Visit note: grounds contractor and its dealer group

They mow road banks, dam slopes and walled gardens, and want nobody walking behind a machine on a slope. They ask for a radio-controlled battery mower with four driven wheels and a 21 inch deck. The dealers would take 4,000 a year.

**Ground.** It must climb and mow a 75 per cent bank (37 degrees), and stay put there if the power fails. All four wheels must keep driving when one stands 50 mm higher than the one across from it. They want at least 1.3 m/s on the flat. Thorns are everywhere, and a flat tyre ends the day.

**Size.** It has to pass a 750 mm garden gate and branches 520 mm above the ground, and fit a load bay 1,150 mm long. Two people lift it, so 70 kg at most with the battery in.

**Cutting.** Heights from 45 to 95 mm, set with one hand and no more than 80 N. Most users leave the clippings on the lawn; some will add a collecting bag later.

**Must fit.** They already own the batteries: 51.2 V, 12 Ah, 358 x 252 x 107 mm, 7.5 kg, swapped without tools. Their cart has a coupling for a 50 mm ball (ISO 1103) and needs up to 540 N of pull on hard level ground.

**Safety and weather.** A stop within reach from either side, the blade at rest within 3 seconds, and the machine must stop by itself when it runs into something. It works in rain and gets hosed down: IP54.

**Money.** It should cost us no more than 1,800 euros to build.

**Our side.** We make garden machinery, with our own metal and moulding shops. Our rubber press cures no wall thicker than 25 mm. The deburring drum takes only small parts, so the edges of large ones are brushed by hand.

The designer's answer:

**What the bank and the gate ask**

I budget 61 kg with the battery, so 600 N of weight. On the 75 per cent bank, 600 x sin 37° = 360 N pull downhill. On 230 mm wheels that is 360 x 0.115 / 4 = 10 N·m a wheel, or 21 N·m when only two wheels grip. The structure sees worse elsewhere. In a turn on two wheels, each carries 300 N upright and, at a friction of 0.8, 240 N sideways. A deck that meets a stump takes the whole push of the wheels, 0.8 x 600 = 480 N. The cart pulls with 540 N.

The size limits settle the layout. Wheels beside the deck make it 554 + 2 x 100 = 754 mm wide, too much for the gate, so they stand ahead of and behind it. A battery behind the deck adds 252 mm to a machine that is already 1,025 mm long; on edge it adds 107 mm, but hangs far behind the rear wheels and lightens the front ones on a climb. So it goes above. On edge there it would lift the lid from 403 to 548 mm, so it lies flat.

A welded tube cage carries everything. In steel of the same section it would weigh about 16 kg instead of 5.5 (estimates) and break the 70 kg limit. Steel of half the wall would pass, but it rusts wherever a stone chips the coat. I take aluminium 6063, bent soft, with the main loop in 32 x 3 tube and the whole frame aged after welding. A rear leg in a skidding turn sees 240 x 339 + 300 x 80 N·mm = 105 N·m; over 1,815 mm³ that is 58 MPa, even without the side rail's help; fatigue at the welds has still to be worked out.

**Four wheels that turn by skidding**

Steered wheels spare the turf, but they need pivots, a linkage and an actuator. The cost aim decides for fixed wheels that turn the machine by a speed difference. One hub motor then serves all four corners, and 16,000 a year carry the tools for a die-cast hub shell and cover.

Each hub holds a bought 250 W outer-rotor motor and a two-stage planetary set of 8:1. Peak torque is 34 N·m, for which the motor needs 34 / (8 x 0.88 x 0.38) = 13 A. Without gears the same motor would need 89 A. With them it gives 23 N·m at the wheel up to 1.1 m/s, twice what the bank asks of four wheels; on two, only the peak leaves room for the grass's drag. At 1.5 m/s it induces 40 V, which leaves room under 51.2 V. A spring brake of 4 N·m on the rotor gives 32 N·m at the wheel when the power drops.

The fixed axle is 42CrMo4. In the skidding turn it bends with 300 x 55 + 240 x 115 N·mm = 44 N·m at its thread, where flats and cable bore leave about 120 mm³ in the rear wheels' position: 360 MPa. Mild steel would yield. The thread's notch, preload and fatigue are not in that sum, and must be before M14 is settled. The motor's reaction goes by the axle's flats into a steel plate on each aluminium dropout.

Air tyres lose to the thorns. Solid rubber of this section is far thicker than 25 mm, so I cure a soft core first, 19 mm thick, and mould the tread over it, 22 mm.

With four rigid wheels, one hangs in the air over every rut. A spring at each wheel would need four guides and let the cut height wander. Instead the front axle, a 35 x 4 tube, rocks on a lengthwise pin. Its polyurethane buffers touch at about 6.6 degrees and stop it at 8.

**A deck that hangs and moves**

The deck is drawn from 2 mm steel with its rear chute in one. A folded and welded deck saves the press tool but costs welding time on every machine, and its corners hold wet grass. The drawn deck is too large for the drum, so its trimmed edges are brushed. A moulded plug shuts the chute for mulching; it lifts out through the flap when a bag is fitted.

A brushless motor drives the blade directly, at 3,200 rpm. Its 2.4 N·m rated make 800 W, and the tips of the 510 mm blade run at 85 m/s.

Four 100 mm cranks on two cross shafts, coupled by a tie rod, keep the deck level. An electric lift loses on cost to a hand lever in a plate with five notches: 38, 48, 66, 84 and 109 mm. I estimate that the deck asks 15 N·m at the top notch, which is 120 N on a knob 125 mm out. A tension spring takes 8 N·m of that and leaves about 55 N. At the lowest notch the spring outweighs the deck, and the hand pushes down with about 40 N.

The stump's 480 N turn the shafts with up to 480 x 0.1 x sin 69° = 45 N·m, and the spring adds 5. The lever holds it all: 50 N·m are 790 N at the notch, 11.5 mm beyond the lever's arm, and 180 MPa in its 8 mm rod. The rod's 42CrMo4 bears that; the blow of a stump at full speed has yet to be calculated.

**Body, bumper and hitch**

An ABS tub and an ASA shell meet on a foam strip; the battery lies between ribs in a drained bay under a latched polycarbonate lid. At this volume tub, shell and lid are injection-moulded. Each side's wheel inverter sits in a finned die-cast housing on the tub's flank, out in the air.

The bumper shell slides 10 mm on four sprung guides and works two sealed switches. Its carrier is clamped to two posts of the cage.

The tow ball sits in an extruded block clamped on the rear hoop. The hoop, taken as a beam of 392 mm on two supports, bends with 540 x 392 / 4 N·mm = 53 N·m; over 1,565 mm³ that is 34 MPa. The ball's height puts 540 x 110 / 2 N·mm = 30 N·m on each root, 19 MPa; aged 6063 yields at about 170.

**Current, stops and loose leads**

The peak draw is 4 x 8 + 35 = 67 A, behind an 80 A fuse and a contactor. The two stop buttons, one on each flank, are in series with a relay that holds itself. When it drops, the contactor opens, the wheel brakes close and the blade's windings are shorted. Releasing a button starts nothing; that takes the key.

The deck travels 71 mm in height and 62 mm fore and aft. Its leads hang in free loops between two holds, and so do the front wheels' leads beside the rocking pin.

**Building and servicing**

The cage is welded, aged and coated; then come front axle, lift, hitch, tub with its electronics, battery, shell and bumper. The deck is hung with its motor in place. Wheels follow as finished units, and the blade goes on last. A wheel comes off with one nut and one plug, plus two cable ties at the front; the blade with one M10 bolt.

**Against the brief**

The spikes, the release lead, the front weights, the foam face, the rear bar, the reworked chute floor and the bag's mount are not in the model yet. All but the last hold up its release, and so do the trials of recovery and hosing down.

- Bank of 75 per cent: missed on wet grass. The torque is met on four wheels, 23 N·m against 10, but the slope asks a friction of 0.75, more than wet grass gives rubber. So the wheels need bolt-on spikes; their shape and their hold on the hubs have to be worked out, and the grip tested. Tipping across the bank isn't ruled out until the centre of gravity's height is known.
- Holding without power: torque met by the brakes, 32 N·m a wheel against 10; missed on wet grass, for the same want of grip. The brakes have no hand release, so a dead machine would have to be carried or dragged. A release lead in the box spares that: the four wheels' plugs go on it, and while its button is held, a spare battery opens the brakes with 4 x 5 = 20 W. Before that, a rope is slung round the cage's bare nose tube or the rear hoop and turned round something firm above, since it must hold 360 N. This is to be tried on a bank.
- Wheel 50 mm higher: met, 555 x sin 6.6° = 64 mm before the buffers touch.
- Speed: met, 1.5 m/s against 1.3.
- Flat tyres: met, solid rubber.
- Gate: met, 655 mm wide. Spikes and weights on the wheels must keep within the 95 mm that are left.
- Branches: met, 468 mm over the tow ball against 520.
- Load bay: met, 1,025 mm with the deck at its highest. The foam face and the rear bar named below must share the 125 mm that are left.
- Mass: met by the budget, 61 kg; to be weighed. Spikes, foam face and rear bar must share the 9 kg that are left.
- Deck of 21 inches: met in name, 530 mm over its wall. The cut itself is 510 mm, or 20 inches. I ask the buyer whether that will do; more takes a larger deck.
- Cutting heights: 38 to 109 mm enclose the 45 to 95, but no notch gives either end. The buyer must say whether 48 and 84 serve, or the plate changes. Hand force about 55 N against 80, to be tested.
- Clippings: met for mulching, with the plug in; missed for a bag. The plug comes out for it, but the bag's mount is still to be designed.
- Battery: met in size, 358 x 252 mm in a bay of 362 x 254, and swapped without tools. Its 614 Wh last only 20 minutes at the full rated 1,800 W. Whether it gives the peak of 67 A has to be asked of its owners.
- Towing 540 N: missed. The hitch takes it, but at a friction of 0.8 the wheels push with only 480 N, and a level pull at 445 mm lifts the front ones from about 600 x 315 / 445 = 425 N. A lower ball would cure only the lifting; this one sits on the hoop because the flap needs the room below. It needs 8 kg of removable weight on each front wheel: 0.8 x 757 = 606 N of push, and lifting from (600 x 315 + 157 x 630) / 445 = 647 N. How the weights are held on the hubs has to be worked out, and the pull tested, also for heat, since the rear motors then work above their rated 23 N·m.
- Radio control: the main board is to carry the radio; handset, range and the stop on a lost signal must be worked out before release.
- Stop from either side: met, a button on each side, 170 mm in from the wheels' outside. Blade at rest: about 1.6 s by estimate against 3, to be tested.
- Stopping on contact: forwards, a hit on the bumper shell is sensed within 10 mm of travel. Missed for a stump under its 88 mm, which can meet the deck unfelt; the wheel motors' current must be made to reveal it. In reverse missed, since nothing at the rear feels a hit. A switched bar must go behind the flap and the rear wheels, which adds length. It must swing away for the flap and the plug, and a bag needs a bar of its own. A hit at full speed brings 69 J, and whether shell and carrier survive it is to be tested. Within 10 mm that is 6.9 kN, which can break a leg, so the bumper needs a foam face, its depth to be tested. The shell's underside rises forward at 37 degrees and clears the sharp foot of such a bank by 3 mm, less the tyres' give, still to be measured; a level one would run 15 mm into it. Foam and rear bar must clear that foot too. Behind the rear wheels the chute's floor does so only with the deck at its highest, and has still to be reworked.
- IP54: to be tested. It covers splashes, not the jet of a hose. The blade motor stands in a well of the deck with four 7 mm drains, which a strong hose can outrun. So the motor's flange joint, which can then stand under water, is bedded in sealant. Below the deck its bearing has only its own seals, and for hosing down the machine needs a jet test.
- 1,800 euros: not costed, which must be done before release. Fixed wheels, one hub for all corners and the hand lever serve it.

design.py (build123d, millimetres) builds the pieces and their assembly, and ends with product, the parts list, where each made piece names the folder of its shop programs. Its other words: bodies: what moves as one, the first standing still; joins: how the copies of a body hold; joints: a tree, each at 0 in the pose drawn; stops: copies that meet at the end of a range; loops: pins that close a linkage; couples: gears, screws, belts and cables; followers: pushed along until they touch; rolls: how it runs on the floor; springs: their two ends; cables: drawn only; order: each copy with the way it comes from, and how far; show: about six seconds of the product at work; along: threaded on before the wire is fixed; carries: the load of its use; yearly: how many are made in a year; spec: the ratings, loads, sizes and flows of such a product; drives: what moves each axis; tools: tool points with their payload; unit: two parts of one bought reducer or screw. Part 1 of 5:

FILE: design.py
"""Radio-controlled four-wheel-drive battery mower with a 21 inch deck. x: the machine's left, y: rearward, z: up."""
import functools
from math import asin, atan2, cos, degrees, hypot, pi, radians, sin, sqrt, tan

from build123d import *


# ---- Running gear
WHEELBASE, FRONT_TRACK, REAR_TRACK = 630, 555, 552
TYRE_D, TYRE_W, TREAD_DEPTH, TREAD_PITCHES = 230, 100, 3.5, 30
AXLE_Y, AXLE_Z = WHEELBASE / 2, TYRE_D / 2
RING_D, RING_FACE, RING_SEAT, RING_SCREW_R, RING_SCREW_SEAT, HUB_SCREWS = 142, 48, 45, 59, 46.5, 6
HUB_R, HUB_MOUTH, HUB_FACE, HUB_FLOOR, HUB_RIB_W, HUB_CAP_D, HUB_CAP_TOP = 54.5, -40, 33, 29.5, 9, 42, 45
HUB_SPIGOT_D, HUB_GEAR_D, HUB_GEAR_Z = 103.2, 100, 14  # geared hub motor
SUN_D, PLANET_D, RING_GEAR_D = 42, 21, 84  # pitch circles at module 1, of both stages
HUB_RATIO = (1 + RING_GEAR_D // SUN_D) ** 2 - 1  # the first stage's carrier drives the second sun, the second carrier stands, and the common ring turns the wheel
ROTOR_BEARINGS, ROTOR_BEARING_W = (-6, 4), 7
AXLE_SHOULDER, AXLE_END, AXLE_FLATS, AXLE_BORE, WASHER_T = -51.5, -89, 10, 6.5, 2.5
KEY_DEPTHS = {5: (3, 2.3), 6: (3.5, 2.8)}  # DIN 6885, by a key's width: in the shaft and in the hub
STATOR_KEY, CARRIER_KEY = (22, -13.5, 6, 12), (15, 20.5, 5, 18)  # the seat's diameter; the key's middle, width and length
BRAKE_FLATS, BRAKE_PLAY, BRAKE_SEAT, BRAKE_DOGS = 22, 0.15, (-32, -28), 4  # the play comes off the axle
DROPOUT_T, DROPOUT_REACH, DROPOUT_FACE = 10, 38, AXLE_SHOULDER - WASHER_T
TORQUE_PLATE_T, TORQUE_SCREW_US = 6, (23, -23)

# ---- Cage
TUBE, TUBE_WALL, BEND_R, NOTCH_GAP = 32, 3, 64, 0.2  # two diameters is the tightest bend that the alloy bears
CAGE_X, CAGE_Z, KNEE_Y, HEEL_Y, NOSE_DROP, LEG_LEAN, LEG_END_Z = 196, 339, -190, 245, 22, 27, 92
CHEEK_Y, NOSE_X, NOSE_Y = -363, 116, -421
HOOP_X, HOOP_Y, HOOP_Z, HOOP_D = 138, 281, 384, 30
RAIL_D, RAIL_WALL, RAIL_X, RAIL_Z, RAIL_BEND_R, RAIL_KNEES, RAIL_FRONT_Y, RAIL_REAR_Z = 20, 2, 308, 185, 40, (-121, 86), -303, 243
STRUT_YS, CROSS_D, CROSS_Z, TUB_BOLT_X = (-115, 80), 19, 260.5, 118
POST_D, POST_X, POST_END_Z, POST_BOLT_ZS, BAR_D, BAR_Z = 28, 86, 118, (168, 192), 25, 140
BRIDGE_X, BRIDGE_Y, BRIDGE_Z = 96, -296, 196
ROCK_Z, ROCK_PIN_D, ROCK, LUG_T = 168, 18, 8, 8
ROCK_PLAY, BUSH_FLANGE, SPACER_L, ROCK_STOP_T, STRAP, BUFFER, BUFFER_X = 0.5, 2, 10, 10, (88, 24, 6), (30, 25), 55
BEAM_D, BEAM_WALL, BEAM_BEND_R, BEAM_Y, BEAM_KNEES, SLEEVE_D, SLEEVE_BORE = 35, 4, 70, -348, (58, 158), 28, 22
PLATE_T, GUARD_T, GUARD_GAP, GUARD_LEAN, GUARD_BLEND, GUARD_HEM = 4, 3, 0.05, 36, 24, (135, 89, 89, 168)
GUARD_OUTLINE = [(-208, 221, 4), (-160, 258, 10), (-113, 222, 8), (78, 222, 8), (139, 265, 10), (205, 196, 4), (172, 160, 25), (172, 116, 8),
                 (88, 74, 12), (68, 76, 20), (58, 80, 20), (-95, 80, 20), (-105, 76, 20), (-126, 73, 12), (-186, 94, 8), (-184, 178, 25)]

# ---- Deck lift
FRONT_PIVOT, REAR_PIVOT, CRANK, CRANK_TOP = (-235, 258), (205, 278), 100, 13
CUTS, CUT = (109, 84, 66, 48, 38), 66
SHAFT_D, SHAFT_BORE, SHAFT_PLAY, BLOCK_T, BLOCK_L, BLOCK_PITCH, FRONT_BLOCK_TILT = 20, 15, 1.3, 4, 10, 42, 20
LINK_T, LINK_X, LINK_PLAY = 4, 166, 0.5
TIE_X, TIE_ARM, TIE_LAG = -92, 40, 62
LEVER_X, LEVER_OUT, LEVER_D, LEVER_LEAN, LEVER_KNEE, LEVER_SPLAY, LEVER_SWING = -226, 7, 8, 21, 82, 48, 9
GATE_R, GATE_T, GATE_ARC, GATE_XS, GATE_FRONT, GATE_REAR, TAB_T = 62, 3, 62, (-213, -254), 36, 20, 8
STUB_PIN_X, STUB_END, SEAT_X, SEAT_ARM, ASSIST_X = -150, -233, -213, 32, 128

# ---- Deck, in its own coordinates: the blade axis at the level of the lip
DECK_Y, DECK_T, DECK_R, DECK_LIP, BLADE_Z = 26, 2, 265, 12, 6
PAD_R, PAD_Z, RING_Z, CHUTE_X, CHUTE_Z, THROAT_R = 100, 50, 100, 152, 205, 45
WASH_PORT, WASH_LIFT, WASH_GRIP, MOTOR_BOLT_R, MOTOR_BOLTS, MOTOR_HOLE = (201.5, 6), 0.35, 2.7, 82, 4, 58
PAD_DRAINS, PAD_DRAIN_R, PAD_DRAIN_D = 4, 96, 7  # round the motor's flange, where the well is deepest
MOTOR_R, MOTOR_FLANGE_R, MOTOR_TOP, MOTOR_CAP_TOP, STATOR_D, CAP_SCREW_R = 70, 92, 112, 145, 130, 54
BLADE_L, BLADE_W, BLADE_T, BLADE_PIN_R = 510, 54, 3, 21
FLAP_HINGE, FLAP_LEAN, FLAP_X, FLAP_OPEN, FLAP_ROD_D, BRACKET_T = (342, 230), 19, 172, 100, 8, 4
FLAP_BOSSES = [(x, v) for x in (-110, 110) for v in (-48, -188)]
MULCH_ARCH, MULCH_REAR, MULCH_WALL = [(150, 148), (130, 166), (100, 178), (60, 187), (0, 190)], (392, 65), 2.5  # it follows the deck's roof
MULCH_PEGS, PEG_D, PEG_L = [(s * 100, 380) for s in (1, -1)], 10, 2  # at the plug's heel

# ---- Body
WALL, DRAFT, SEAM_Z, NOSE_SEAM_Z, SEAM_KNEE, SEAM_TOE, SEAM_GAP, TUB_FLANGE = 3, 1.5, 342, 308, -332, -372, 1, 6
GROOVE, TONGUE, BODY_SEAL = (0.9, 3.1, 0, 4.5), (1.4, 2.6, -0.5, 2.5), (1, 3, 1.5, 4.5)  # from and to, inward from the body's side and down from the seam
BODY_X, BODY_FRONT, BODY_REAR, BODY_TOP, FLOOR_Z, FLANK = 177, -378, 216, 385, 270, ((143, 385), (177, 355))
SHELL_SCREWS = [(s * 169, y) for s in (1, -1) for y in (124, -29, -163, -300)] + [(s * 45, 208) for s in (1, -1)]
NOSE_SCREWS, NOSE_SEAT = [(s * 86, -361) for s in (1, -1)], 315  # driven from below
WELL_Z, WELL_CORNER, STOP_X, STOP_Y, STOP_Z = 350, 1, 158, -95, 378
LENS_T = 2
WINDOW = [(-5, 9), (111, 9), (104, 29), (-12, 29)]  # along the body, and down the flank
PACK, PACK_Y, PACK_Z, PACK_CORNER = (252, 358, 107), -24, 277, 42
PACK_SOCKET, PLUG_NOSE = (36, 30, 26), (28, 16, 10)
PACK_CORNERS = [(sx * (PACK[0] - PACK_CORNER) / 2, sy * (PACK[1] - PACK_CORNER) / 2) for sx in (1, -1) for sy in (1, -1)]
PACK_PLAY, PACK_RIB_Z, FLOOR_RIBS, DRAINS = 0.5, 298, (-100, -45, 45, 100), [(x, -196) for x in (-120, -72, 0, 72, 120)]
BAY, CURB = (254, 362, -25), (4, 2)
PLUG_NOTCH = (70, 44)  # in the bay's front edge, where the pack's plug is drawn and laid aside
LID_GASKET_T, LID_SEALED, SEAL_WASHER_T, SEALED, FOAM_T, FOAM_GAP = 4, 2.9, 1, 0.8, 2, 1.3  # seals, free and as fitted
NICHE_X, NICHE_Z, NICHE_YS, NICHE_DRAFT, RELIEF_Z = 143, 316, (-145, 152), 1, 326
COOLER, COOLER_Y, COOLER_Z, COOLER_FINS = (212, 40, 21), -10, 294, 7
COOLER_SCREWS = [(u, v) for u in (-101, 101) for v in (-8, 8)]
BOARD_T, BOARD_CORNER, BOARD_HOLE, PACK_VOLTS = 1.6, 2, 3.7, 51.2  # the boards, and all that lies on them
WHEEL_AMPS, BLADE_AMPS = (8, 13), (35, 60)  # peak, from the bus and in the phases
DRIVER, DRIVER_HOLES = (190, 32), [(s * x, s * y) for s in (1, -1) for x, y in ((91, 0), (21, 11))]
DRIVER_SUPPLY, DRIVER_LINK, DRIVER_PHASE_X, DRIVER_HALL_X, PHASE_PITCH = (0, 6.5), (0, -0.5), 77, 84, 7.62
BLADE_BOARD, BLADE_BOARD_HOLES = (112, 60), [(-35, -25), (15, -25), (-46, 24), (46, 24)]
BLADE_SUPPLY, BLADE_PHASES, BLADE_HALL, BLADE_LINK, BRIDGE_ROW, BRIDGE_PITCH = (-21, -18), (0, -18), (41, -12), (51, -12), -2.5, 22
THERMAL_PAD, DRIVER_PAD_U, DRIVER_WINDOWS = (21, 16, 5), 58, [(-79.5, 28), (0, 22), (79.5, 28)]
MAIN, MAIN_Y, MAIN_Z, MAIN_HOLES = (150, 76), -318, 281, [(s * x, y) for s in (1, -1) for x, y in ((70, -33), (70, 33), (30, 33))]
SOCKETS = {"front eye": (52, -31), "bumper": (40, -31), "flap": (28, -31), "key": (0, -31), "side eye": (68, -14), "stop": (68, -2), "light": (68, 12), "wheel inverter": (56, 32), "wheel link": (42, 32),
           "blade inverter": (15, 28), "blade link": (31, 24), "bus": (-8, 16), "pack link": (-27, 24), "feed": (-26, 15), "coil": (-46.5, 13)}
BRANCH_FUSES, FUSE_PEG_D, PHASE_PEGS = {"blade inverter": (14, 16), "wheel inverter": (55, 23)}, 2.4, (5.7, -7.3, 3)  # locating pegs of the fuse holders and of the blade's phase socket
PORTS = [(s * 157, y, NICHE_Z) for y in (-134, 138) for s in (1, -1)] + [(s * 100, -335, FLOOR_Z) for s in (1, -1)]  # sockets for the wheels and the bumper
PORT_D, BLADE_PORT_D, GLAND_D, BLADE_PORT, FLAP_LEAD_AT, KEY_AT, KEY_TURN = 12, 20, 16, (30, -262, FLOOR_Z), (108, 328), (-108, 328), 45
CONTACTOR_AT, FUSE_AT, UNIT_PITCH, UNIT_Z = (-55, -240), (85, -232), 56, 283
EYE_X, EYE_V, EYE_TILT, EYE_D, SIDE_EYE, BEZEL_T, FASCIA_TOP = 110, -17, 16, 16, (-320, 323), 0.9, -2
FASCIA_SCREWS = [(s * 125, -27) for s in (1, -1)]
LID_X, LID_FRONT, LID_REAR, LID_WALL, LID_EDGE, LID_CROWN, LID_GRID = 134, -272, 177, 2.5, 397.5, 403, 30
LID_HINGE, HINGE_X, HINGE_W, EAR_T, LID_OPEN, LID_FIELD = (194, 391), 88, 36, 4, 95, (56, 14, -247)
LATCH_PIN, LATCH_X, LATCH_FLOOR, LATCH_OPEN, LATCH_LIP, LATCH_SCREW_X, LATCH_SET = (-273, 384), 62, 374, 25, 390.2, 35, 1.6

# ---- Bumper and hitch
BUMPER_RIM, CARRIER_Y, BUMPER_TRAVEL, GUIDE_FACE, GUIDE_L = -465, -469, 10, -489, 40
GUIDES = [(s * 140, z) for s in (1, -1) for z in (122, 182)]
GUIDE_FLOAT, INSERT_D, SWITCH_X, SWITCH_Z = 2.4, 8, 200, 169
BUMPER_SWITCHES = [(s * SWITCH_X, SWITCH_Z) for s in (1, -1)]
HITCH_W, HITCH_H, HITCH_FRONT, HITCH_REAR, HITCH_SCREW_X, HITCH_SCREW_Z, HITCH_GAP = 104, 56, 38, 24, 25, 20.5, 1
BALL_Y, LOCK_AT = -23, (39, 8)

# ---- Ties at the ends of the leads' loops
WHEEL_LEAD_D, SENSOR_LEAD_D, BAND_W, BAND_T = 5, 3, 4.8, 1.2
STAND_OFF, STAND_OFF_TURN, BRIDGE_TIE_RUN, BEAM_TIE_RUN = 5, 45, 32, 85  # from lead to tube; down from the tube's rear; out from each tube's inner knee
CHUTE_TIE_X, CHUTE_TIE_Y, CHUTE_TIE_HOLE, CHUTE_LEAD_Z = 100, 300, 6.5, 4.5  # in the deck's coordinates; the lower lead's height over the roof
CHUTE_TIE_LIFT, CHUTE_TIE_GRIP = 0.6, 2.5  # the roof's crown under a tie's foot, and from the foot to the barbs

X, Y, Z = Vector(1, 0, 0), Vector(0, 1, 0), Vector(0, 0, 1)
CUTAWAY = Mode.SUBTRACT
SEAT, SHRINK = 0.005, 0.04  # interference a side: of a bearing's seat (M7), and of what is shrunk or driven in
ROOT_R = WALL / 2  # in the corners where the walls of a moulding meet
SLIP, END_PLAY = 0.02, 0.3  # play a side in a keyed or bonded seat; room behind the second bearing of a shaft


# ---------------------------------------------------------------- features
def slope(angle):
    return tan(radians(angle))


def polar(r, angle):
    return r * cos(radians(angle)), r * sin(radians(angle))


def circle_of(r, count, start=0):
    return [polar(r, start + 360 * k / count) for k in range(count)]


def facing(point, way, x_dir=None):
    """The place at a point whose z looks along way."""
    return Plane(origin=point, z_dir=way, x_dir=x_dir).location


def side_on(x, y, z, angle=0):
    """The place of a plate that stands across the machine's x; its own x points rearward and rises by angle."""
    return facing((x, y, z), X, (0, *polar(1, angle)))


def rod(a, b, d, d_end=None):
    a, b = Vector(a), Vector(b)
    plane = Plane(origin=a, z_dir=b - a)
    return Solid.make_cone(d / 2, d_end / 2, (b - a).length, plane) if d_end else Solid.make_cylinder(d / 2, (b - a).length, plane)


def post(x, y, z0, z1, d, draft=0):
    """An upright round from z0, where it is d across, that narrows toward z1 by the draft."""
    return rod((x, y, z0), (x, y, z1), d, draft and d - 2 * abs(z1 - z0) * slope(draft))


def block(x0, x1, y0, y1, z0, z1):
    return Solid.make_box(abs(x1 - x0), abs(y1 - y0), abs(z1 - z0), Plane((min(x0, x1), min(y0, y1), min(z0, z1))))


def profile(points, plane=Plane.XY):
    """The face inside a list of corners (u, v) or (u, v, radius)."""
    corners, runs = [Vector(*p[:2]) for p in points], []
    for k, p in enumerate(points):
        here, r = corners[k], p[2] if len(p) > 2 else 0
        back, on = (corners[k - 1] - here).normalized(), (corners[(k + 1) % len(points)] - here).normalized()
        half = radians(back.get_angle(on)) / 2
        runs.append([here + back * r / tan(half), here + (back + on).normalized() * (r / sin(half) - r), here + on * r / tan(half)] if r else [here])
    edges = []
    for run, following in zip(runs, runs[1:] + runs[:1]):
        edges += [Edge.make_three_point_arc(*run)] if len(run) > 1 else []
        edges += [Edge.make_line(run[-1], following[0])] if (run[-1] - following[0]).length > 1e-6 else []
    return plane * Face(Wire(edges))


def rectangle(w, h, r=0, x=0, y=0):
    return [(x + sx * w / 2, y + sy * h / 2, r) for sx, sy in ((-1, -1), (1, -1), (1, 1), (-1, 1))]


def both_sides(half):
    """A symmetric outline from its corners on the +u side."""
    return [*half, *((-p[0], *p[1:]) for p in reversed(half) if p[0])]


def prism(points, depth, plane=Plane.XY, draft=0):
    """An outline drawn out from its plane; with draft it narrows as it goes."""
    if not draft:
        return Solid.extrude(profile(points, plane), plane.z_dir * depth)
    turn = sum(a[0] * b[1] - b[0] * a[1] for a, b in zip(points, [*points[1:], points[0]]))
    return plane * Solid.extrude_taper(profile(points if turn * depth > 0 else points[::-1]), Z * depth, draft)


def across(points, x0, x1):
    """An outline in (y, z), drawn along x."""
    return prism(points, x1 - x0, Plane.YZ.offset(x0))


def turned(points):
    """An outline in (radius, z), revolved about z."""
    return Solid.revolve(profile(points, Plane.XZ), 360, Axis.Z)


def ring(bore, outside, z0, z1):
    return turned([(bore / 2, z0), (outside / 2, z0), (outside / 2, z1), (bore / 2, z1)])


def long_hole(x, y, z0, z1, d, more, draft):
    """A slot along x, so much longer than it is wide."""
    with BuildSketch(mode=Mode.PRIVATE) as plan:
        SlotCenterToCenter(more, d)
    return Pos(x, y, z0) * Solid.extrude_taper(plan.face(), Z * (z1 - z0), draft)


def rib(a, b, z0, z1, t, draft=0.6):
    """A moulded rib from a to b that is t thick at z0 and thins toward z1."""
    a, b = Vector(*a), Vector(*b)
    return prism(rectangle((b - a).length, t), z1 - z0, Plane(origin=(a + b) / 2 + Z * z0, x_dir=b - a, z_dir=Z), draft)


def pair(shape):
    return [shape, shape.mirror(Plane.YZ)]


def lean(point, u, v, angle):
    """A facet through a point; it looks along (u, v) in plan and upward by angle."""
    return Vector(point), Vector(u, v).normalized() * cos(radians(angle)) + Z * sin(radians(angle))


def through(a, b, c, outward):
    normal = (Vector(b) - Vector(a)).cross(Vector(c) - Vector(a)).normalized()
    return Vector(a), normal if normal.dot(Vector(outward)) > 0 else -normal


def symmetric(facets):
    return [*facets, *((Vector(-p.X, p.Y, p.Z), Vector(-n.X, n.Y, n.Z)) for p, n in facets if abs(n.X) > 1e-6)]


def faceted(facets, radius=0, inset=0):
    """The convex body inside facets (point, normal), its edges rounded; inset gives the room inside a wall."""
    with BuildPart(mode=Mode.PRIVATE) as core:
        Box(2400, 2400, 2400)
        for point, normal in facets:
            split(bisect_by=Plane(origin=point - normal * (radius or inset), z_dir=normal), keep=Keep.BOTTOM)
        if radius:
            offset(amount=radius - inset, kind=Kind.ARC)
    return core.part.solid()


def bent(points, radius, d, wall=0):
    """Tube or rod bent through a list of corners."""
    points = [Vector(p) for p in points]
    with BuildPart(mode=Mode.PRIVATE) as tube:
        with BuildLine() as path:
            FilletPolyline(*points, radius=radius)
        with BuildSketch(Plane(origin=points[0], z_dir=points[1] - points[0])):
            Circle(d / 2)
            if wall:
                Circle(d / 2 - wall, mode=CUTAWAY)
        sweep(path=path.line)
    return tube.part.solid()


def short_of(end, other, by):
    return Vector(end) + (Vector(other) - Vector(end)).normalized() * by


def bore(point, way, d, reach=45):
    """A hole or tube notch: its mouth, direction, diameter and depth."""
    way = Vector(way).normalized()
    return Vector(point) - way * reach, way, d, 2 * reach


def drill(holes):
    """Takes holes (mouth, direction, diameter, depth) out of the piece that is being built."""
    add([rod(at, Vector(at) + Vector(way) * depth, d) for at, way, d, depth in holes], mode=CUTAWAY)


def blind(at, way, d, depth):
    """A drilled or tapped hole that ends in the drill's point."""
    return facing(at, way) * turned([(0, 0), (d / 2, 0), (d / 2, depth), (0, depth + 0.3 * d)])


def plate(outline, t, holes=(), windows=()):
    """A flat piece: its outline, round holes (u, v, diameter) and windows."""
    with BuildPart() as p:
        with BuildSketch():
            add(profile(outline))
            for u, v, d in holes:
                with Locations((u, v)):
                    Circle(d / 2, mode=CUTAWAY)
            for window in windows:
                add(profile(window), mode=CUTAWAY)
        extrude(amount=t, dir=Z)
    return p.part


def revolved(points):
    with BuildPart() as p:
        with BuildSketch(Plane.XZ):
            add(profile(points))
        revolve(axis=Axis.Z)
    return p.part


# ---------------------------------------------------------------- cage: TIG-welded aluminium tube, powder-coated as one
def cage_z(y):
    return CAGE_Z + (y - KNEE_Y) * slope(NOSE_DROP)


def leg_y(z):
    return HEEL_Y + (CAGE_Z - z) * slope(LEG_LEAN)


def mirrored(points):
    return [*points, *((-x, y, z) for x, y, z in reversed(points))]


def flipped(holes):
    return [*holes, *((Vector(-p.X, p.Y, p.Z), Vector(-w.X, w.Y, w.Z), d, depth) for p, w, d, depth in holes)]


NOSE_WAY, LEG_WAY = Vector(0, *polar(1, NOSE_DROP)), Vector(0, *polar(1, LEG_LEAN - 90))
NOTCH = TUBE + 2 * NOTCH_GAP
LOOP_PATH = mirrored([(CAGE_X, leg_y(LEG_END_Z), LEG_END_Z), (CAGE_X, HEEL_Y, CAGE_Z), (CAGE_X, KNEE_Y, CAGE_Z), (CAGE_X, CHEEK_Y, cage_z(CHEEK_Y)), (NOSE_X, NOSE_Y, cage_z(NOSE_Y))])


def make_cage_loop():
    with BuildPart() as p:
        add(bent(LOOP_PATH, BEND_R, TUBE, TUBE_WALL))
    return p.part


HEEL_CENTRE = Vector(CAGE_X, HEEL_Y - BEND_R * slope((90 - LEG_LEAN) / 2), CAGE_Z - BEND_R)
HOOP_SEAT = 20  # degrees round the heel bend
HOOP_ROOT, HOOP_CORNER = HEEL_CENTRE + Vector(0, *polar(BEND_R, 90 - HOOP_SEAT)), (HOOP_X, HOOP_Y, HOOP_Z)
HOOP_NOTCH_WAY = Vector(0, *polar(1, -HOOP_SEAT - 3))
HOOP_PATH = mirrored([tuple(short_of(HOOP_ROOT, HOOP_CORNER, 4)), HOOP_CORNER])
HOOP_NOTCHES = flipped([bore(HOOP_ROOT, HOOP_NOTCH_WAY, NOTCH)])


def make_rear_hoop():
    with BuildPart() as p:
        add(bent(HOOP_PATH, BEND_R, HOOP_D, TUBE_WALL))
        drill(HOOP_NOTCHES)
    return p.part


def rail_path(side):
    return [Vector(side * x, y, z) for x, y, z in ((CAGE_X, RAIL_FRONT_Y, cage_z(RAIL_FRONT_Y)), (RAIL_X, RAIL_KNEES[0], RAIL_Z), (RAIL_X, RAIL_KNEES[1], RAIL_Z), (CAGE_X, leg_y(RAIL_REAR_Z), RAIL_REAR_Z))]


def rail_notches(side):
    return [bore(rail_path(side)[0], NOSE_WAY, NOTCH), bore(rail_path(side)[-1], LEG_WAY, NOTCH)]


def side_rail(side):
    with BuildPart() as p:
        add(bent(rail_path(side), RAIL_BEND_R, RAIL_D, RAIL_WALL))
        drill(rail_notches(side))
    return p.part


def make_left_rail():
    return side_rail(1)


def make_right_rail():
    return side_rail(-1)


STRUT_WAY = Vector(CAGE_X - RAIL_X, 0, CAGE_Z - RAIL_Z)
STRUT_SPAN = (5, round(STRUT_WAY.length))
STRUT_NOTCHES = [bore((0, 0, 2.7), (cos(radians(18)), 0, -sin(radians(18))), RAIL_D + 0.4, 20), bore((0, 0, STRUT_WAY.length), X, NOTCH, 20)]


def make_strut():
    with BuildPart() as p:
        add(ring(RAIL_D - 2 * RAIL_WALL, RAIL_D, *STRUT_SPAN))
        drill(STRUT_NOTCHES)
    return p.part


CROSS_X = RAIL_X + (CROSS_Z - RAIL_Z) * STRUT_WAY.X / STRUT_WAY.Z
CROSS_END = round(CROSS_X) - 2
CROSS_HOLES = flipped([bore((CROSS_X, 0, 0), STRUT_WAY, RAIL_D + 0.4, 30), bore((TUB_BOLT_X, 0, 0), -Z, 5.5, 11)])


def make_cross_tube():
    with BuildPart() as p:
        add(facing((0, 0, 0), X) * ring(CROSS_D - 2 * TUBE_WALL, CROSS_D, -CROSS_END, CROSS_END))
        drill(CROSS_HOLES)
    return p.part


BRIDGE_ROOT, BRIDGE_KNEE = (CAGE_X, BRIDGE_Y, cage_z(BRIDGE_Y)), (BRIDGE_X, BRIDGE_Y, BRIDGE_Z)
BRIDGE_PATH = mirrored([tuple(short_of(BRIDGE_ROOT, BRIDGE_KNEE, 12)), BRIDGE_KNEE])
BRIDGE_NOTCHES = flipped([bore(BRIDGE_ROOT, NOSE_WAY, NOTCH)])


def make_axle_bridge():
    with BuildPart() as p:
        add(bent(BRIDGE_PATH, BEND_R, BAR_D, TUBE_WALL))
        drill(BRIDGE_NOTCHES)
    return p.part


POST_SPAN = (POST_END_Z, round(cage_z(NOSE_Y)) - 2)
POST_HOLES = [bore((0, 0, cage_z(NOSE_Y)), X, NOTCH, 20), *(bore((0, 0, z), Y, 6.6, 15) for z in POST_BOLT_ZS)]


def make_nose_post():
    with BuildPart() as p:
        add(ring(POST_D - 2 * TUBE_WALL, POST_D, *POST_SPAN))
        drill(POST_HOLES)
    return p.part


BAR_END = POST_X - 2
BAR_NOTCHES = flipped([bore((POST_X, 0, 0), Z, POST_D + 0.4, 20)])


def make_nose_bar():
    with BuildPart() as p:
        add(facing((0, 0, 0), X) * ring(BAR_D - 2 * TUBE_WALL, BAR_D, -BAR_END, BAR_END))
        drill(BAR_NOTCHES)
    return p.part


LUG_FOOT = ROCK_Z - BAR_Z - BAR_D / 2


def make_pivot_lug():
    return plate(both_sides([(34, -LUG_FOOT), (34, 4 - LUG_FOOT, 2), (11, 17, 12)]), LUG_T, [(0, 0, 12.5)])


def axle_plate(outline, t, play, screw_d):
    with BuildPart() as p:
        with BuildSketch():
            add(profile(outline))
            with BuildSketch(mode=CUTAWAY):
                Circle(7.15)
                Rectangle(AXLE_FLATS + play, 20, mode=Mode.INTERSECT)
            if screw_d:
                with Locations([(u, 0) for u in TORQUE_SCREW_US]):
                    Circle(screw_d / 2, mode=CUTAWAY)
        extrude(amount=t, dir=Z)
    return p.part


def make_dropout(tapped=True):
    """Carries a wheel's load, and is tapped for the torque plate."""
    return axle_plate(both_sides([(16, -19, 10), (32, -8, 8), (32, 12, 20), (23, DROPOUT_REACH + 22, 18)]), DROPOUT_T, 0.4, 6 * tapped)


def make_torque_plate():
    """Takes the motor's and the brake's torque by the axle's flats, and bears the nut."""
    return axle_plate(rectangle(62, 26, 12), TORQUE_PLATE_T, 0.1, 6.6)


def block_bolts(pivot, tilt):
    return [(pivot[0] + u, pivot[1] + v) for u, v in circle_of(BLOCK_PITCH / 2, 2, tilt)]


def make_rear_link_plate():
    under, r = CAGE_Z - TUBE / 2, BEND_R - TUBE / 2
    edge = lambda z: (leg_y(z) - TUBE / 2 / cos(radians(LEG_LEAN)), z)
    outline = [(97, under), (97, under - 4), (186, 260, 30), edge(258), (*edge(under), r)]
    windows = [[(146, 311, 2), (178, 311, 2), (186, 296, 2), (167, 296, 2)], [(196, 312, 2), (222, 312, 2), (230, 298, 2), (203, 298, 2)], [(238, 288, 2), (246, 286, 2), (253, 269, 2), (240, 269, 2)]]
    return plate(outline, PLATE_T, [(*REAR_PIVOT, 17), *((*b, 5.5) for b in block_bolts(REAR_PIVOT, 0))], windows)


def make_front_link_plate():
    under = lambda y, down=0: (y, cage_z(y) - TUBE / 2 / cos(radians(NOSE_DROP)) - down)
    outline = [under(-206), (-204, 262, 10), (-232, 238, 14), (-268, 236, 10), under(-268)]
    slot = [(*under(-218, 10), 2.4), (*under(-256, 10), 2.4), (*under(-256, 18), 2.4), (*under(-218, 18), 2.4)]
    return plate(outline, PLATE_T, [(*FRONT_PIVOT, 17), *((*b, 5.5) for b in block_bolts(FRONT_PIVOT, FRONT_BLOCK_TILT))], [slot])


GATE_SCREW_XS = (-223, -244)


def make_gate_tab():
    inner = -CAGE_X - TUBE / 2
    return plate([(inner, -9), (inner, 9), (GATE_XS[1] + 1, 9, 5), (GATE_XS[1] + 1, -9, 5)], TAB_T, [(x, 0, 6) for x in GATE_SCREW_XS])


def guard_form(inset):
    """The guard wraps the side rail: each of the rail's three runs has an upright facet, one that leans in above it, and a hem that turns in below."""
    path, facets, cos_lean, sin_lean = rail_path(1), [], *polar(1, GUARD_LEAN)
    r = GUARD_BLEND - (GUARD_BLEND - RAIL_D / 2 - GUARD_GAP - GUARD_T) * cos(radians(GUARD_LEAN / 2))
    hem = [Vector(p.X, p.Y, z) for p, z in zip(path, GUARD_HEM)]
    for a, b, c, d in zip(path, path[1:], hem, hem[1:]):
        out = (b - a).cross(Z).normalized()
        up, down = (out * cos_lean + out.cross(run.normalized()) * sin_lean for run in (b - a, c - d))
        facets += [(a + out * r, out), (a + up * r, up), (c + out * r, down)]
    return faceted([*facets, lean((150, 0, 0), -1, 0, 0), lean((0, 0, 20), 1, 0, -90), lean((0, 0, 320), 1, 0, 90)], GUARD_BLEND, inset)


def side_guard(side):
    with BuildPart() as p:
        add(guard_form(0))
        add(guard_form(GUARD_T), mode=CUTAWAY)
        add(across(GUARD_OUTLINE, 215, 340), mode=Mode.INTERSECT)
        if side < 0:
            mirror(about=Plane.YZ, mode=Mode.REPLACE)
    return p.part


def make_left_guard():
    return side_guard(1)


def make_right_guard():
    return side_guard(-1)


# ---------------------------------------------------------------- rocking front axle
BEAM_END = FRONT_TRACK / 2 + DROPOUT_FACE - DROPOUT_T
BEAM_PATH = mirrored([(BEAM_END, -AXLE_Y, AXLE_Z + DROPOUT_REACH), (BEAM_KNEES[1], -AXLE_Y, AXLE_Z + DROPOUT_REACH), (BEAM_KNEES[0], BEAM_Y, ROCK_Z)])
BEAM_HOLES = [bore((0, BEAM_Y, ROCK_Z), Y, SLEEVE_D + 0.2, 19)]
ROCK_GRIP = BRIDGE_Y - NOSE_Y + LUG_T
ROCK_PIN_Y, ROCK_PIN_L = NOSE_Y + LUG_T / 2 + SPACER_L, ROCK_GRIP - 2 * LUG_T - SPACER_L - WASHER_T
SLEEVE_Y, SLEEVE_L = ROCK_PIN_Y + BUSH_FLANGE + ROCK_PLAY / 2, ROCK_PIN_L - 2 * BUSH_FLANGE - ROCK_PLAY
SLEEVE_PROFILE = [(SLEEVE_BORE / 2 + 0.5, 0), (SLEEVE_D / 2, 0), (SLEEVE_D / 2, SLEEVE_L), (SLEEVE_BORE / 2 + 0.5, SLEEVE_L), (SLEEVE_BORE / 2, SLEEVE_L - 0.5), (SLEEVE_BORE / 2, 0.5)]
ROCK_PIN_R, ROCK_PIN_BORE = ROCK_PIN_D / 2 - 0.03, 13
ROCK_PIN_PROFILE = [(ROCK_PIN_BORE / 2, 0), (ROCK_PIN_R - 0.3, 0), (ROCK_PIN_R, 0.3), (ROCK_PIN_R, ROCK_PIN_L - 0.3), (ROCK_PIN_R - 0.3, ROCK_PIN_L), (ROCK_PIN_BORE / 2, ROCK_PIN_L)]
BUFFERS = [(s * BUFFER_X, BRIDGE_Y) for s in (1, -1)]


def make_axle_beam():
    with BuildPart() as p:
        add(bent(BEAM_PATH, BEAM_BEND_R, BEAM_D, BEAM_WALL))
        drill(BEAM_HOLES)
    return p.part


def make_pivot_sleeve():
    return revolved(SLEEVE_PROFILE)


def make_pivot_pin():
    """Hollow. The bolt clamps it between the lugs, and it is longer than the sleeve with its bushes, so the axle stays free."""
    return revolved(ROCK_PIN_PROFILE)


def make_rock_stop(tapped=True):
    """Welded under the beam, it bridges the sleeve's bore; buffers on its two arms meet the bridge at the ends of the swing."""
    front, rear, out = BEAM_Y - 14, BRIDGE_Y + BUFFER[0] / 2, BUFFER_X + BUFFER[0] / 2
    outline = both_sides([(STRAP[0] / 2, front, 6), (STRAP[0] / 2, BEAM_Y + 8, 15), (out, BRIDGE_Y - 20, 15), (out, rear, 12), (36, rear, 12), (36, BRIDGE_Y - 22, 12)])
    return plate(outline, ROCK_STOP_T, [(*at, 8) for at in BUFFERS if tapped])


def make_beam_strap():
    """Bridges the sleeve's bore on top of the beam."""
    length, width, t = STRAP
    return plate(rectangle(length, width, 8), t)


def make_rock_buffer():
    """1.5 kN, the whole front load on one wheel, presses it 1.7 in."""
    d, h = BUFFER
    return revolved([(0, -ROCK_STOP_T), (4, -ROCK_STOP_T), (4, 0), (d / 2, 0), (d / 2, h), (0, h)])


# ---------------------------------------------------------------- wheels: z looks outward from the middle of the tyre
def rib_keys(play, z0, z1, draft=0):
    """The six ribs of the hub, which key the tyre and take the screws."""
    w = HUB_RIB_W / 2 + play
    key = prism([(HUB_R - 2.5, -w), (RING_SCREW_R + w, -w, w - 0.5), (RING_SCREW_R + w, w, w - 0.5), (HUB_R - 2.5, w)], z1 - z0, Plane.XY.offset(z0), draft)
    return [Rot(0, 0, 360 * k / HUB_SCREWS) * key for k in range(HUB_SCREWS)]


TYRE_R = TYRE_D / 2
TYRE_CROWN = [(86, TYRE_W / 2, 25), (TYRE_R - 17, 48.5, 12), (TYRE_R - 7.5, 36, 30), (TYRE_R - TREAD_DEPTH, 14, 90)]
TYRE_SECTION = [(HUB_R, HUB_MOUTH), (RING_D / 2 + 0.5, HUB_MOUTH), (RING_D / 2 + 2, -46), *((r, -z, blend) for r, z, blend in TYRE_CROWN), *reversed(TYRE_CROWN),
                (RING_D / 2 + 1.5, RING_FACE - 0.5), (RING_D / 2 + 0.5, RING_SEAT), (61, RING_SEAT), (HUB_R, 38)]
TREAD_CROWN = [(TYRE_R - 26, 53), (TYRE_R - 16.5, 53), (TYRE_R - 4.2, 37.5, 30), (TYRE_R, 14, 90)]
TREAD_SECTION = [*((r, -z, *blend) for r, z, *blend in TREAD_CROWN), *reversed(TREAD_CROWN)]
TREAD_CHEVRON = [(-13, -19), (8.5, -19), (8.5, -12), (13, -4), (13, 4), (8.5, 12), (8.5, 19), (-13, 19), (-13, 11), (-8.5, 3), (-8.5, -3), (-13, -11)]
# Rows beside the chevrons: outline, root (radius, z), tilt, and lag in pitches
TREAD_ROWS = [([(-8.5, 0), (12.5, 0), (12.5, 6), (8.5, 12), (8.5, 18), (-12.5, 18), (-12.5, 11), (-8.5, 5)], (TYRE_R - 6, 19.2), 13, 0.5), ([(-10, 0), (10, 0), (9, 13.5), (-9, 13.5)], (TYRE_R - 10.5, 36.8), 48, 0)]
LUG_H, LUG_DRAFT = 8, 22
SIDEWALL_BEAD = [(91.5, 47), (94.5, 47), (93.8, 49.8), (92.2, 49.8)]


def make_tyre_core():
    """The solid tyre's soft inner layer, 45 Shore A. It is cured first, and the tread of 65 Shore A over it, since the press cures no wall over 25."""
    half = [(HUB_R, 8), (74, 8, 2), (74, 30, 6), (93, 30, 9)]
    with BuildPart() as p:
        add(turned([*((r, -z, *blend) for r, z, *blend in half), *reversed(half)]))
        add(rib_keys(0.1, -50, 50), mode=CUTAWAY)
    return p.part


@functools.cache
def make_tyre():
    """Solid, with a turf tread: chevrons in the middle, cranked blocks half a pitch on, and square blocks on the shoulders."""
    crown = turned(TREAD_SECTION).rotate(Axis.Z, 180)
    chevron = prism(TREAD_CHEVRON, LUG_H, Plane.YZ.offset(TYRE_R - 6), LUG_DRAFT) & crown
    blocks = [Rot(0, 0, lag * 360 / TREAD_PITCHES) * (prism(outline, LUG_H, Plane((r, 0, z), Y, lean((0, 0, 0), 1, 0, tilt)[1]), LUG_DRAFT) & crown) for outline, (r, z), tilt, lag in TREAD_ROWS]
    with BuildPart() as p:
        add(turned(TYRE_SECTION).rotate(Axis.Z, 1))
        add([lug.transformed(rotate=(0, 0, 360 * k / TREAD_PITCHES)) for lug in [chevron, *blocks, *(lug.mirror(Plane.XY) for lug in blocks)] for k in range(TREAD_PITCHES)])
        add([turned([(r, s * z) for r, z in SIDEWALL_BEAD]) for s in (1, -1)])
        add(make_tyre_core(), mode=CUTAWAY)
        add(rib_keys(0.1, -50, 50), mode=CUTAWAY)
    return p.part


def make_rim_ring():
    r, spots = RING_D / 2, circle_of(RING_SCREW_R, HUB_SCREWS)
    with BuildPart() as p:
        add(turned([(r, RING_SEAT), (r - 0.1, RING_FACE, 1.5), (56, RING_FACE, 3), (41.5, HUB_FACE + 1.5), (41.4, HUB_FACE), (43.6, HUB_FACE), (57, RING_SEAT, ROOT_R)]))
        add([post(x, y, RING_SCREW_SEAT, HUB_FACE, 9, 1) for x, y in spots])
        add([post(x, y, RING_FACE + 0.1, RING_SCREW_SEAT, 8, 1.5) for x, y in spots], mode=CUTAWAY)
        add([post(x, y, RING_FACE, HUB_FACE - 1, 4.7, 0.6) for x, y in spots], mode=CUTAWAY)
    return p.part

HUB_BORES = [(HUB_SPIGOT_D / 2 + 0.6, HUB_MOUTH), (HUB_SPIGOT_D / 2, HUB_MOUTH + 1.2), (HUB_SPIGOT_D / 2, -31), (50.5, -29), (50.5, HUB_GEAR_Z - 1), (HUB_GEAR_D / 2, HUB_GEAR_Z),
             (HUB_GEAR_D / 2, HUB_FLOOR), (16.5, HUB_FLOOR), (16 - SEAT, HUB_FLOOR + 0.5), (16 - SEAT, 39 + END_PLAY), (13.5, 39 + END_PLAY)]
HUB_TAPS = [((x, y, z), way, 4, 10) for x, y in circle_of(RING_SCREW_R, HUB_SCREWS) for z, way in ((HUB_FACE, -Z), (HUB_MOUTH, Z))]


def make_hub_shell(cast=False):
    """The turning case of the hub motor: ring gear seat, outer bearing seat (6002) in the cap."""
    mouth = HUB_MOUTH - 0.5 * cast
    inside = [(50.3, mouth), (48.6, HUB_FLOOR - 0.5, 1), (15.5, HUB_FLOOR - 0.5), (15.1, 38.5), (13.5, 38.5)] if cast else HUB_BORES
    with BuildPart() as p:
        add(turned([(HUB_R, mouth), (HUB_R - 1, HUB_FACE, 2), (HUB_CAP_D / 2, HUB_FACE, 1.5), (HUB_CAP_D / 2 - 0.6, HUB_CAP_TOP, 4), (0, HUB_CAP_TOP), (0, 42), (13.3, 42, 1), *reversed(inside)]))
        add(rib_keys(0, mouth, HUB_FACE, 0.6))
        if not cast:
            add([blind(*hole) for hole in HUB_TAPS], mode=CUTAWAY)
    return p.part


COVER_BACK, COVER_END = -44, -51
COVER_SPIGOT, COVER_GROOVE = HUB_SPIGOT_D / 2 - 0.05, (50, -35, -37.8)
COVER_RIM = [(47, -32), (COVER_SPIGOT - 0.7, -32), (COVER_SPIGOT, -33), (COVER_SPIGOT, HUB_MOUTH), (RING_D / 2, HUB_MOUTH), (RING_D / 2, COVER_BACK)]
COVER_BORES = [(21.5, -32), (21 - SEAT, -32.5), (21 - SEAT, COVER_BACK), (17.5, COVER_BACK), (17.5, COVER_END + 1), (13, COVER_END + 1)]
COVER_HOLES = [((x, y, HUB_MOUTH), -Z, 4.5, 5) for x, y in circle_of(RING_SCREW_R, HUB_SCREWS)]


def make_hub_cover(cast=False):
    """Closes the hub on its inner side: O-ring spigot, bearing seat (6004) and the lip seal's bore."""
    rim = [(47, -31.5), (52, -31.5), (52.3, HUB_MOUTH + 0.5), (RING_D / 2 + 0.3, HUB_MOUTH + 0.5), (RING_D / 2 + 0.5, COVER_BACK)] if cast else COVER_RIM
    top = -32 + 0.5 * cast
    bores = [(20.6, top), (20.1, COVER_BACK + 0.5), (17.1, COVER_BACK + 0.5), (16.8, COVER_END + 1.5), (13, COVER_END + 1.5)] if cast else COVER_BORES
    with BuildPart() as p:
        add(turned([*rim, (24.5, COVER_BACK, 1.5), (24, COVER_END - 2, 2), (13.2, COVER_END - 2), *reversed(bores), (24.5, top), (25, -40.5, 1.5), (46.5, -40.5, 1.5)]))
        if not cast:
            add(ring(2 * COVER_GROOVE[0], RING_D, *COVER_GROOVE[1:]), mode=CUTAWAY)
            drill(COVER_HOLES)
    return p.part


ROTOR_SEAT = (ROTOR_BEARINGS[0], ROTOR_BEARINGS[1] + ROTOR_BEARING_W)
AXLE_PROFILE = [(0, AXLE_END), (6, AXLE_END), (7, AXLE_END + 1), (7, AXLE_SHOULDER), (9.5, AXLE_SHOULDER), (10, AXLE_SHOULDER + 1.2), (10, -32), (12.5, -32), (12.5, -20), (11, -20), (11, ROTOR_SEAT[0] - 0.5),
                (10.5, ROTOR_SEAT[0]), (8.5, ROTOR_SEAT[0]), (8.5, ROTOR_SEAT[1] - 0.7), (8, ROTOR_SEAT[1] - 0.2), (7.5, ROTOR_SEAT[1] - 0.2), (7.5, 38.3), (6.8, 39), (0, 39)]
AXLE_BORE_END = -39
LEAD_LEAN, LEAD_DEPTH, LEAD_SPOT_D, LEAD_SPOT_DEPTH = 39, 26, 8, 10.5  # the slanted way for the motor lead, and the spot face that its drill starts on
LEAD_WAY = Vector(0, *polar(1, -90 - LEAD_LEAN))
LEAD_MOUTH = Vector(0, 13, -25) - LEAD_WAY * 5


def key_place(d, z, width, length):
    return Pos(0, d / 2 - KEY_DEPTHS[width][0], z)


def parallel_key(d, z, width, length):
    with BuildPart(mode=Mode.PRIVATE) as key:
        add(prism(rectangle(width, length, width / 2 - 0.01), -width, Plane.XZ))
    return key.part


def keyseat(key):
    return key_place(*key) * parallel_key(*key)


def keyway(key):
    d, z, width, length = key
    return block(-width / 2, width / 2, 0, d / 2 + KEY_DEPTHS[width][1], z - 40, z + 40)


def make_wheel_axle():
    """Fixed, with flats on its M14 x 1.5 end and on the collar that holds the brake; the motor lead runs through it. The inner rings stand still, so their seats are h6 and slide."""
    with BuildPart() as p:
        add(turned(AXLE_PROFILE))
        add(pair(block(AXLE_FLATS / 2, 9, -9, 9, AXLE_END, AXLE_SHOULDER)), mode=CUTAWAY)
        add(pair(block((BRAKE_FLATS - BRAKE_PLAY) / 2, 14, -9, 9, *BRAKE_SEAT)), mode=CUTAWAY)
        add([keyseat(STATOR_KEY), keyseat(CARRIER_KEY)], mode=CUTAWAY)
        add(blind((0, 0, AXLE_END), Z, AXLE_BORE, AXLE_BORE_END - AXLE_END), mode=CUTAWAY)
        drill([(LEAD_MOUTH, LEAD_WAY, LEAD_SPOT_D, LEAD_SPOT_DEPTH)])
        add(blind(LEAD_MOUTH, LEAD_WAY, AXLE_BORE, LEAD_DEPTH), mode=CUTAWAY)
    return p.part


def make_wheel_stator():
    """Wound stack with its Hall board."""
    with BuildPart() as p:
        add(turned([(11 + SLIP, -20), (22, -20), (22, -25), (40, -25), (40, -23.4), (38, -23.4), (38, -20), (42, -20), (42, 0), (38, 0), (38, 3), (23, 3), (23, ROTOR_SEAT[0] - 1), (11 + SLIP, ROTOR_SEAT[0] - 1)]))
        with PolarLocations(38, 18):
            add(block(-3, 5, -1, 1, -20, 4), mode=CUTAWAY)
        add(keyway(STATOR_KEY), mode=CUTAWAY)
    return p.part


def dogs(count, r0, r1, z0, z1, play=0):
    return [Rot(0, 0, 360 * k / count) * block(r0, r1, -3 - play, 3 + play, z0, z1) for k in range(count)]


SUN_FOOT, SUN_TOP = ROTOR_SEAT[1] + 0.5, 20


def make_wheel_rotor():
    """Magnet cup on two bearings with a shoulder between them; slots in its hub drive the sun gear, and slots in its rim the brake's disc."""
    seat, (low, high) = 15 - SEAT, ROTOR_BEARINGS
    with BuildPart() as p:
        add(turned([(42.5, -22), (48.5, -22), (48.5, 7), (20, 7), (20, HUB_GEAR_Z), (seat, HUB_GEAR_Z), (seat, high), (13.5, high), (13.5, low + ROTOR_BEARING_W), (seat, low + ROTOR_BEARING_W), (seat, low), (20, low), (20, 4.5), (42.5, 4.5)]))
        add([*dogs(2, 14, 22, SUN_FOOT, HUB_GEAR_Z + 1, SLIP), *dogs(BRAKE_DOGS, 46, 50, -23, -18.5, 0.1)], mode=CUTAWAY)
    return p.part


def make_sun_gear():
    """The first sun, with a side disc that keeps planets and grease from the motor."""
    disc = RING_GEAR_D / 2 - 1
    with BuildPart() as p:
        add(turned([(11.5, SUN_FOOT), (15, SUN_FOOT), (15, HUB_GEAR_Z), (disc, HUB_GEAR_Z), (disc, HUB_GEAR_Z + 1), (SUN_D / 2, HUB_GEAR_Z + 1), (SUN_D / 2, SUN_TOP), (11.5, SUN_TOP)]))
        add(dogs(2, 14, 19.7, SUN_FOOT, HUB_GEAR_Z))
    return p.part


def make_brake_body():
    """Springs close the brake, and its coil opens it; the notch lets the motor lead pass."""
    back, face = BRAKE_SEAT
    with BuildPart() as p:
        add(turned([(0, back), (13.4, back), (13.4, back + 1), (26.5, back + 1), (26.5, -39), (45.5, -39), (45.5, face), (0, face)]))
        add(post(0, 0, back, face, 25 + 2 * SLIP) & block(-BRAKE_FLATS / 2 - SLIP, BRAKE_FLATS / 2 + SLIP, -13, 13, back, face), mode=CUTAWAY)
        add(block(-4, 4, 0, 21, back, face), mode=CUTAWAY)
    return p.part


def make_brake_disc():
    face = BRAKE_SEAT[1] + 0.2
    with BuildPart() as p:
        add(turned([(32, face), (48.5, face), (48.5, -22), (46, -22), (46, face + 1.6), (32, face + 1.6)]))
        add(dogs(BRAKE_DOGS, 46.2, 48.3, -23, -19))
    return p.part


def make_planet_carrier():
    """The standing carrier; the planets of both stages and the second sun are drawn in one with it."""
    web, foot = HUB_FLOOR - 2.5, ROTOR_SEAT[1]
    with BuildPart() as p:
        add(turned([(7.5 + SLIP, foot), (10.4, foot), (11.2, foot + 1), (11.2, SUN_TOP + 1), (SUN_D / 2, SUN_TOP + 1), (SUN_D / 2, web), (39, web), (39, web + 2), (11.2, web + 2), (10.2, 30), (7.5 + SLIP, 30)]))
        add([post(x, y, HUB_GEAR_Z + 1.3, web, PLANET_D - 0.6) for x, y in circle_of((SUN_D + PLANET_D) / 2, 3, 90)])
        add(keyway(CARRIER_KEY), mode=CUTAWAY)
    return p.part


def make_ring_gear():
    """The straight knurl round it, which bites into the hub, is drawn as a plain tight seat."""
    return tube_of(RING_GEAR_D, HUB_GEAR_D + 2 * SHRINK, HUB_FLOOR - HUB_GEAR_Z)


# ---------------------------------------------------------------- deck: a drawn ring that rises into the rear chute
def ease(value, start, end):
    t = min(max((value - start) / (end - start), 0), 1)
    return t * t * (3 - 2 * t)


def deck_top(x, y):
    crest = RING_Z + 25 * ease(y, -200, 180) + (CHUTE_Z - RING_Z - 25) * ease(y, 140, 290)
    return PAD_Z + (crest - PAD_Z) * ease(hypot(x, y), PAD_R, 195 + 60 * ease(y, 40, 260))


def deck_shoulder(y):
    return 64 - 32 * ease(y, 40, 240)


THROAT_Y = sqrt((DECK_R + THROAT_R) ** 2 - (CHUTE_X + THROAT_R) ** 2)
THROAT_TURN = atan2(THROAT_Y, CHUTE_X + THROAT_R)
DRAW_END, DRAW_CORNER = 490, 55  # the chute is drawn closed, and trimmed open
DECK_RUNS = [DECK_R * (pi / 2 + THROAT_TURN), THROAT_R * THROAT_TURN, DRAW_END - DRAW_CORNER - THROAT_Y, DRAW_CORNER * pi / 2, CHUTE_X - DRAW_CORNER]


def deck_wall(s):
    """The point of the wall's plan at s from the front, and the way that it looks."""
    way = lambda a: Vector(cos(a), sin(a))
    ring_end, throat_end, side_end, corner_end = (sum(DECK_RUNS[:k]) for k in (1, 2, 3, 4))
    if s < ring_end:
        return way(s / DECK_R - pi / 2) * DECK_R, way(s / DECK_R - pi / 2)
    if s < throat_end:
        out = way((throat_end - s) / THROAT_R)
        return Vector(CHUTE_X + THROAT_R, THROAT_Y) - out * THROAT_R, out
    if s < side_end:
        return Vector(CHUTE_X, THROAT_Y + s - throat_end), X
    if s < corner_end:
        out = way((s - side_end) / DRAW_CORNER)
        return Vector(CHUTE_X - DRAW_CORNER, DRAW_END - DRAW_CORNER) + out * DRAW_CORNER, out
    return Vector(CHUTE_X - DRAW_CORNER - s + corner_end, DRAW_END), Y


def deck_point(s, band, t):
    """The outer skin. Bands: the rise from the motor pad, the shoulder, the wall, the lip's radius, the lip."""
    wall, out = deck_wall(s)
    w, r = deck_shoulder(wall.Y), 5
    crest, turn = wall - out * w, t * pi / 2
    if band == 0:
        p = crest.normalized() * PAD_R * (1 - t) + crest * t
        return p + Z * deck_top(p.X, p.Y)
    if band == 1:
        p = crest + out * w * sin(turn)
        return p + Z * (deck_top(p.X, p.Y) - 0.8 * w * (1 - cos(turn)))
    if band == 2:
        return wall + Z * ((deck_top(wall.X, wall.Y) - 0.8 * w) * (1 - t) + (DECK_T + r) * t)
    if band == 3:
        return wall + out * r * (1 - cos(turn)) + Z * (DECK_T + r * (1 - sin(turn)))
    return wall + out * (r + (DECK_LIP - r) * t) + Z * DECK_T


def deck_skin(s, inset):
    """One section of the skin, or of the face that lies inset under it: a list of points for each band."""
    def point(band, t):
        along = deck_point(s + 0.5, band, t) - deck_point(s - 0.5, band, t)
        down = deck_point(s, band, t + 1e-3) - deck_point(s, band, t - 1e-3)
        return deck_point(s, band, t) - down.cross(along).normalized() * inset
    bands = [[point(band, k / n) for k in range(n + 1)] for band, n in enumerate((8, 6, 1, 4, 1))]
    return [[bands[k - 1][-1] if k else band[0], *band[1:]] for k, band in enumerate(bands)]


def deck_half(close, stations=36):
    """Lofts the left half through sections; close turns a station into a closed list of bands."""
    edge = lambda points: Edge.make_spline(points, parameters=list(range(len(points)))) if len(points) > 2 else Edge.make_line(*points)
    return Solid.make_loft([Wire([edge(band) for band in close(sum(DECK_RUNS) * k / stations)]) for k in range(stations + 1)])


def deck_sheet(s):
    outer, inner = deck_skin(s, 0), [band[::-1] for band in deck_skin(s, DECK_T)[::-1]]
    return [*outer, [outer[-1][-1], inner[0][0]], *inner, [inner[-1][-1], outer[0][0]]]


FLAP_AT = facing((0, *FLAP_HINGE), (0, *polar(1, FLAP_LEAN)), -X)
MOTOR_SCREWS = circle_of(MOTOR_BOLT_R, MOTOR_BOLTS, 45)
DECK_HOLES = [(0, 0, MOTOR_HOLE), *((x, y, 6.6) for x, y in MOTOR_SCREWS), *((x, y, PAD_DRAIN_D) for x, y in circle_of(PAD_DRAIN_R, PAD_DRAINS))]
CHUTE_TIE_SEATS = [Vector(s * CHUTE_TIE_X, CHUTE_TIE_Y, CHUTE_Z + CHUTE_TIE_LIFT) for s in (1, -1)]
WASH_HOLE = 12.5
WASH_AT = Vector(*WASH_PORT, deck_top(*WASH_PORT))
WASH_WAY = Vector(*((deck_top(*tuple(WASH_AT - way)[:2]) - deck_top(*tuple(WASH_AT + way)[:2])) / 2 for way in (X, Y)), 1).normalized()


@functools.cache
def make_deck():
    with BuildPart() as p:
        add(deck_half(deck_sheet))
        add(FLAP_AT * block(-300, 300, -400, 100, -0.1, 300), mode=CUTAWAY)
        mirror(about=Plane.YZ)
        add(post(0, 0, PAD_Z - DECK_T, PAD_Z, 2 * PAD_R + 1))
        add([post(x, y, 0, PAD_Z + 1, d) for x, y, d in DECK_HOLES], mode=CUTAWAY)
        drill([bore(WASH_AT, WASH_WAY, WASH_HOLE, 8), *(bore(at, Z, CHUTE_TIE_HOLE, 8) for at in CHUTE_TIE_SEATS)])
    return p.part


DECK_AT = Pos(0, DECK_Y, CUT - BLADE_Z)
FLOOR_END = FLAP_HINGE[0] + FLAP_HINGE[1] * slope(FLAP_LEAN)
CHUTE_T, BAFFLE_H, BAFFLE_R, BAFFLE_TURN = 1.5, 40, DECK_R - DECK_T, 68


def make_chute_floor():
    with BuildPart() as p:
        with BuildSketch():
            add(profile(both_sides([(CHUTE_X + DECK_LIP, 180), (CHUTE_X + DECK_LIP, FLOOR_END - 1, 6)])))
            Circle(BAFFLE_R - 2, mode=CUTAWAY)
            with Locations(MULCH_PEGS):
                Circle(PEG_D / 2 + 0.4, mode=CUTAWAY)
        extrude(amount=CHUTE_T)
    return p.part


def make_baffle():
    """Carries the deck's wall on across the mouth of the chute."""
    with BuildPart() as p:
        with BuildSketch(Plane.XZ):
            add(profile(rectangle(CHUTE_T, BAFFLE_H, 0, BAFFLE_R + CHUTE_T / 2, BAFFLE_H / 2)))
        revolve(axis=Axis.Z, revolution_arc=BAFFLE_TURN)
    return p.part


def mulch_form(inset):
    """A tray whose hollow front carries the deck's wall on up to the roof."""
    sides = [lean((0, 0, 0), 0, 1, -90), lean((0, 0, CHUTE_Z), 0, 1, 90), lean((CHUTE_X - 9, 0, 0), 1, 0, -DRAFT), lean((0, MULCH_REAR[0], 0), 0, 1, -DRAFT), lean((0, 150, 0), 0, -1, 0)]
    front = BAFFLE_R + CHUTE_T + 2 + inset
    return faceted(symmetric(sides), 6, inset) - turned([(0, -1), (front, -1), (front - (CHUTE_Z + 2) * slope(DRAFT), CHUTE_Z + 1), (0, CHUTE_Z + 1)]).rotate(Axis.Z, -90)


def under_mulch_rim():
    y, z = MULCH_REAR
    arch = prism(both_sides([(200, -50), (200, MULCH_ARCH[0][1]), *MULCH_ARCH]), -500, Plane.XZ)
    return arch & across([(0, -50), (500, -50), (500, z), (y - 20, z), (DECK_R + 10, CHUTE_Z), (0, CHUTE_Z)], -200, 200)
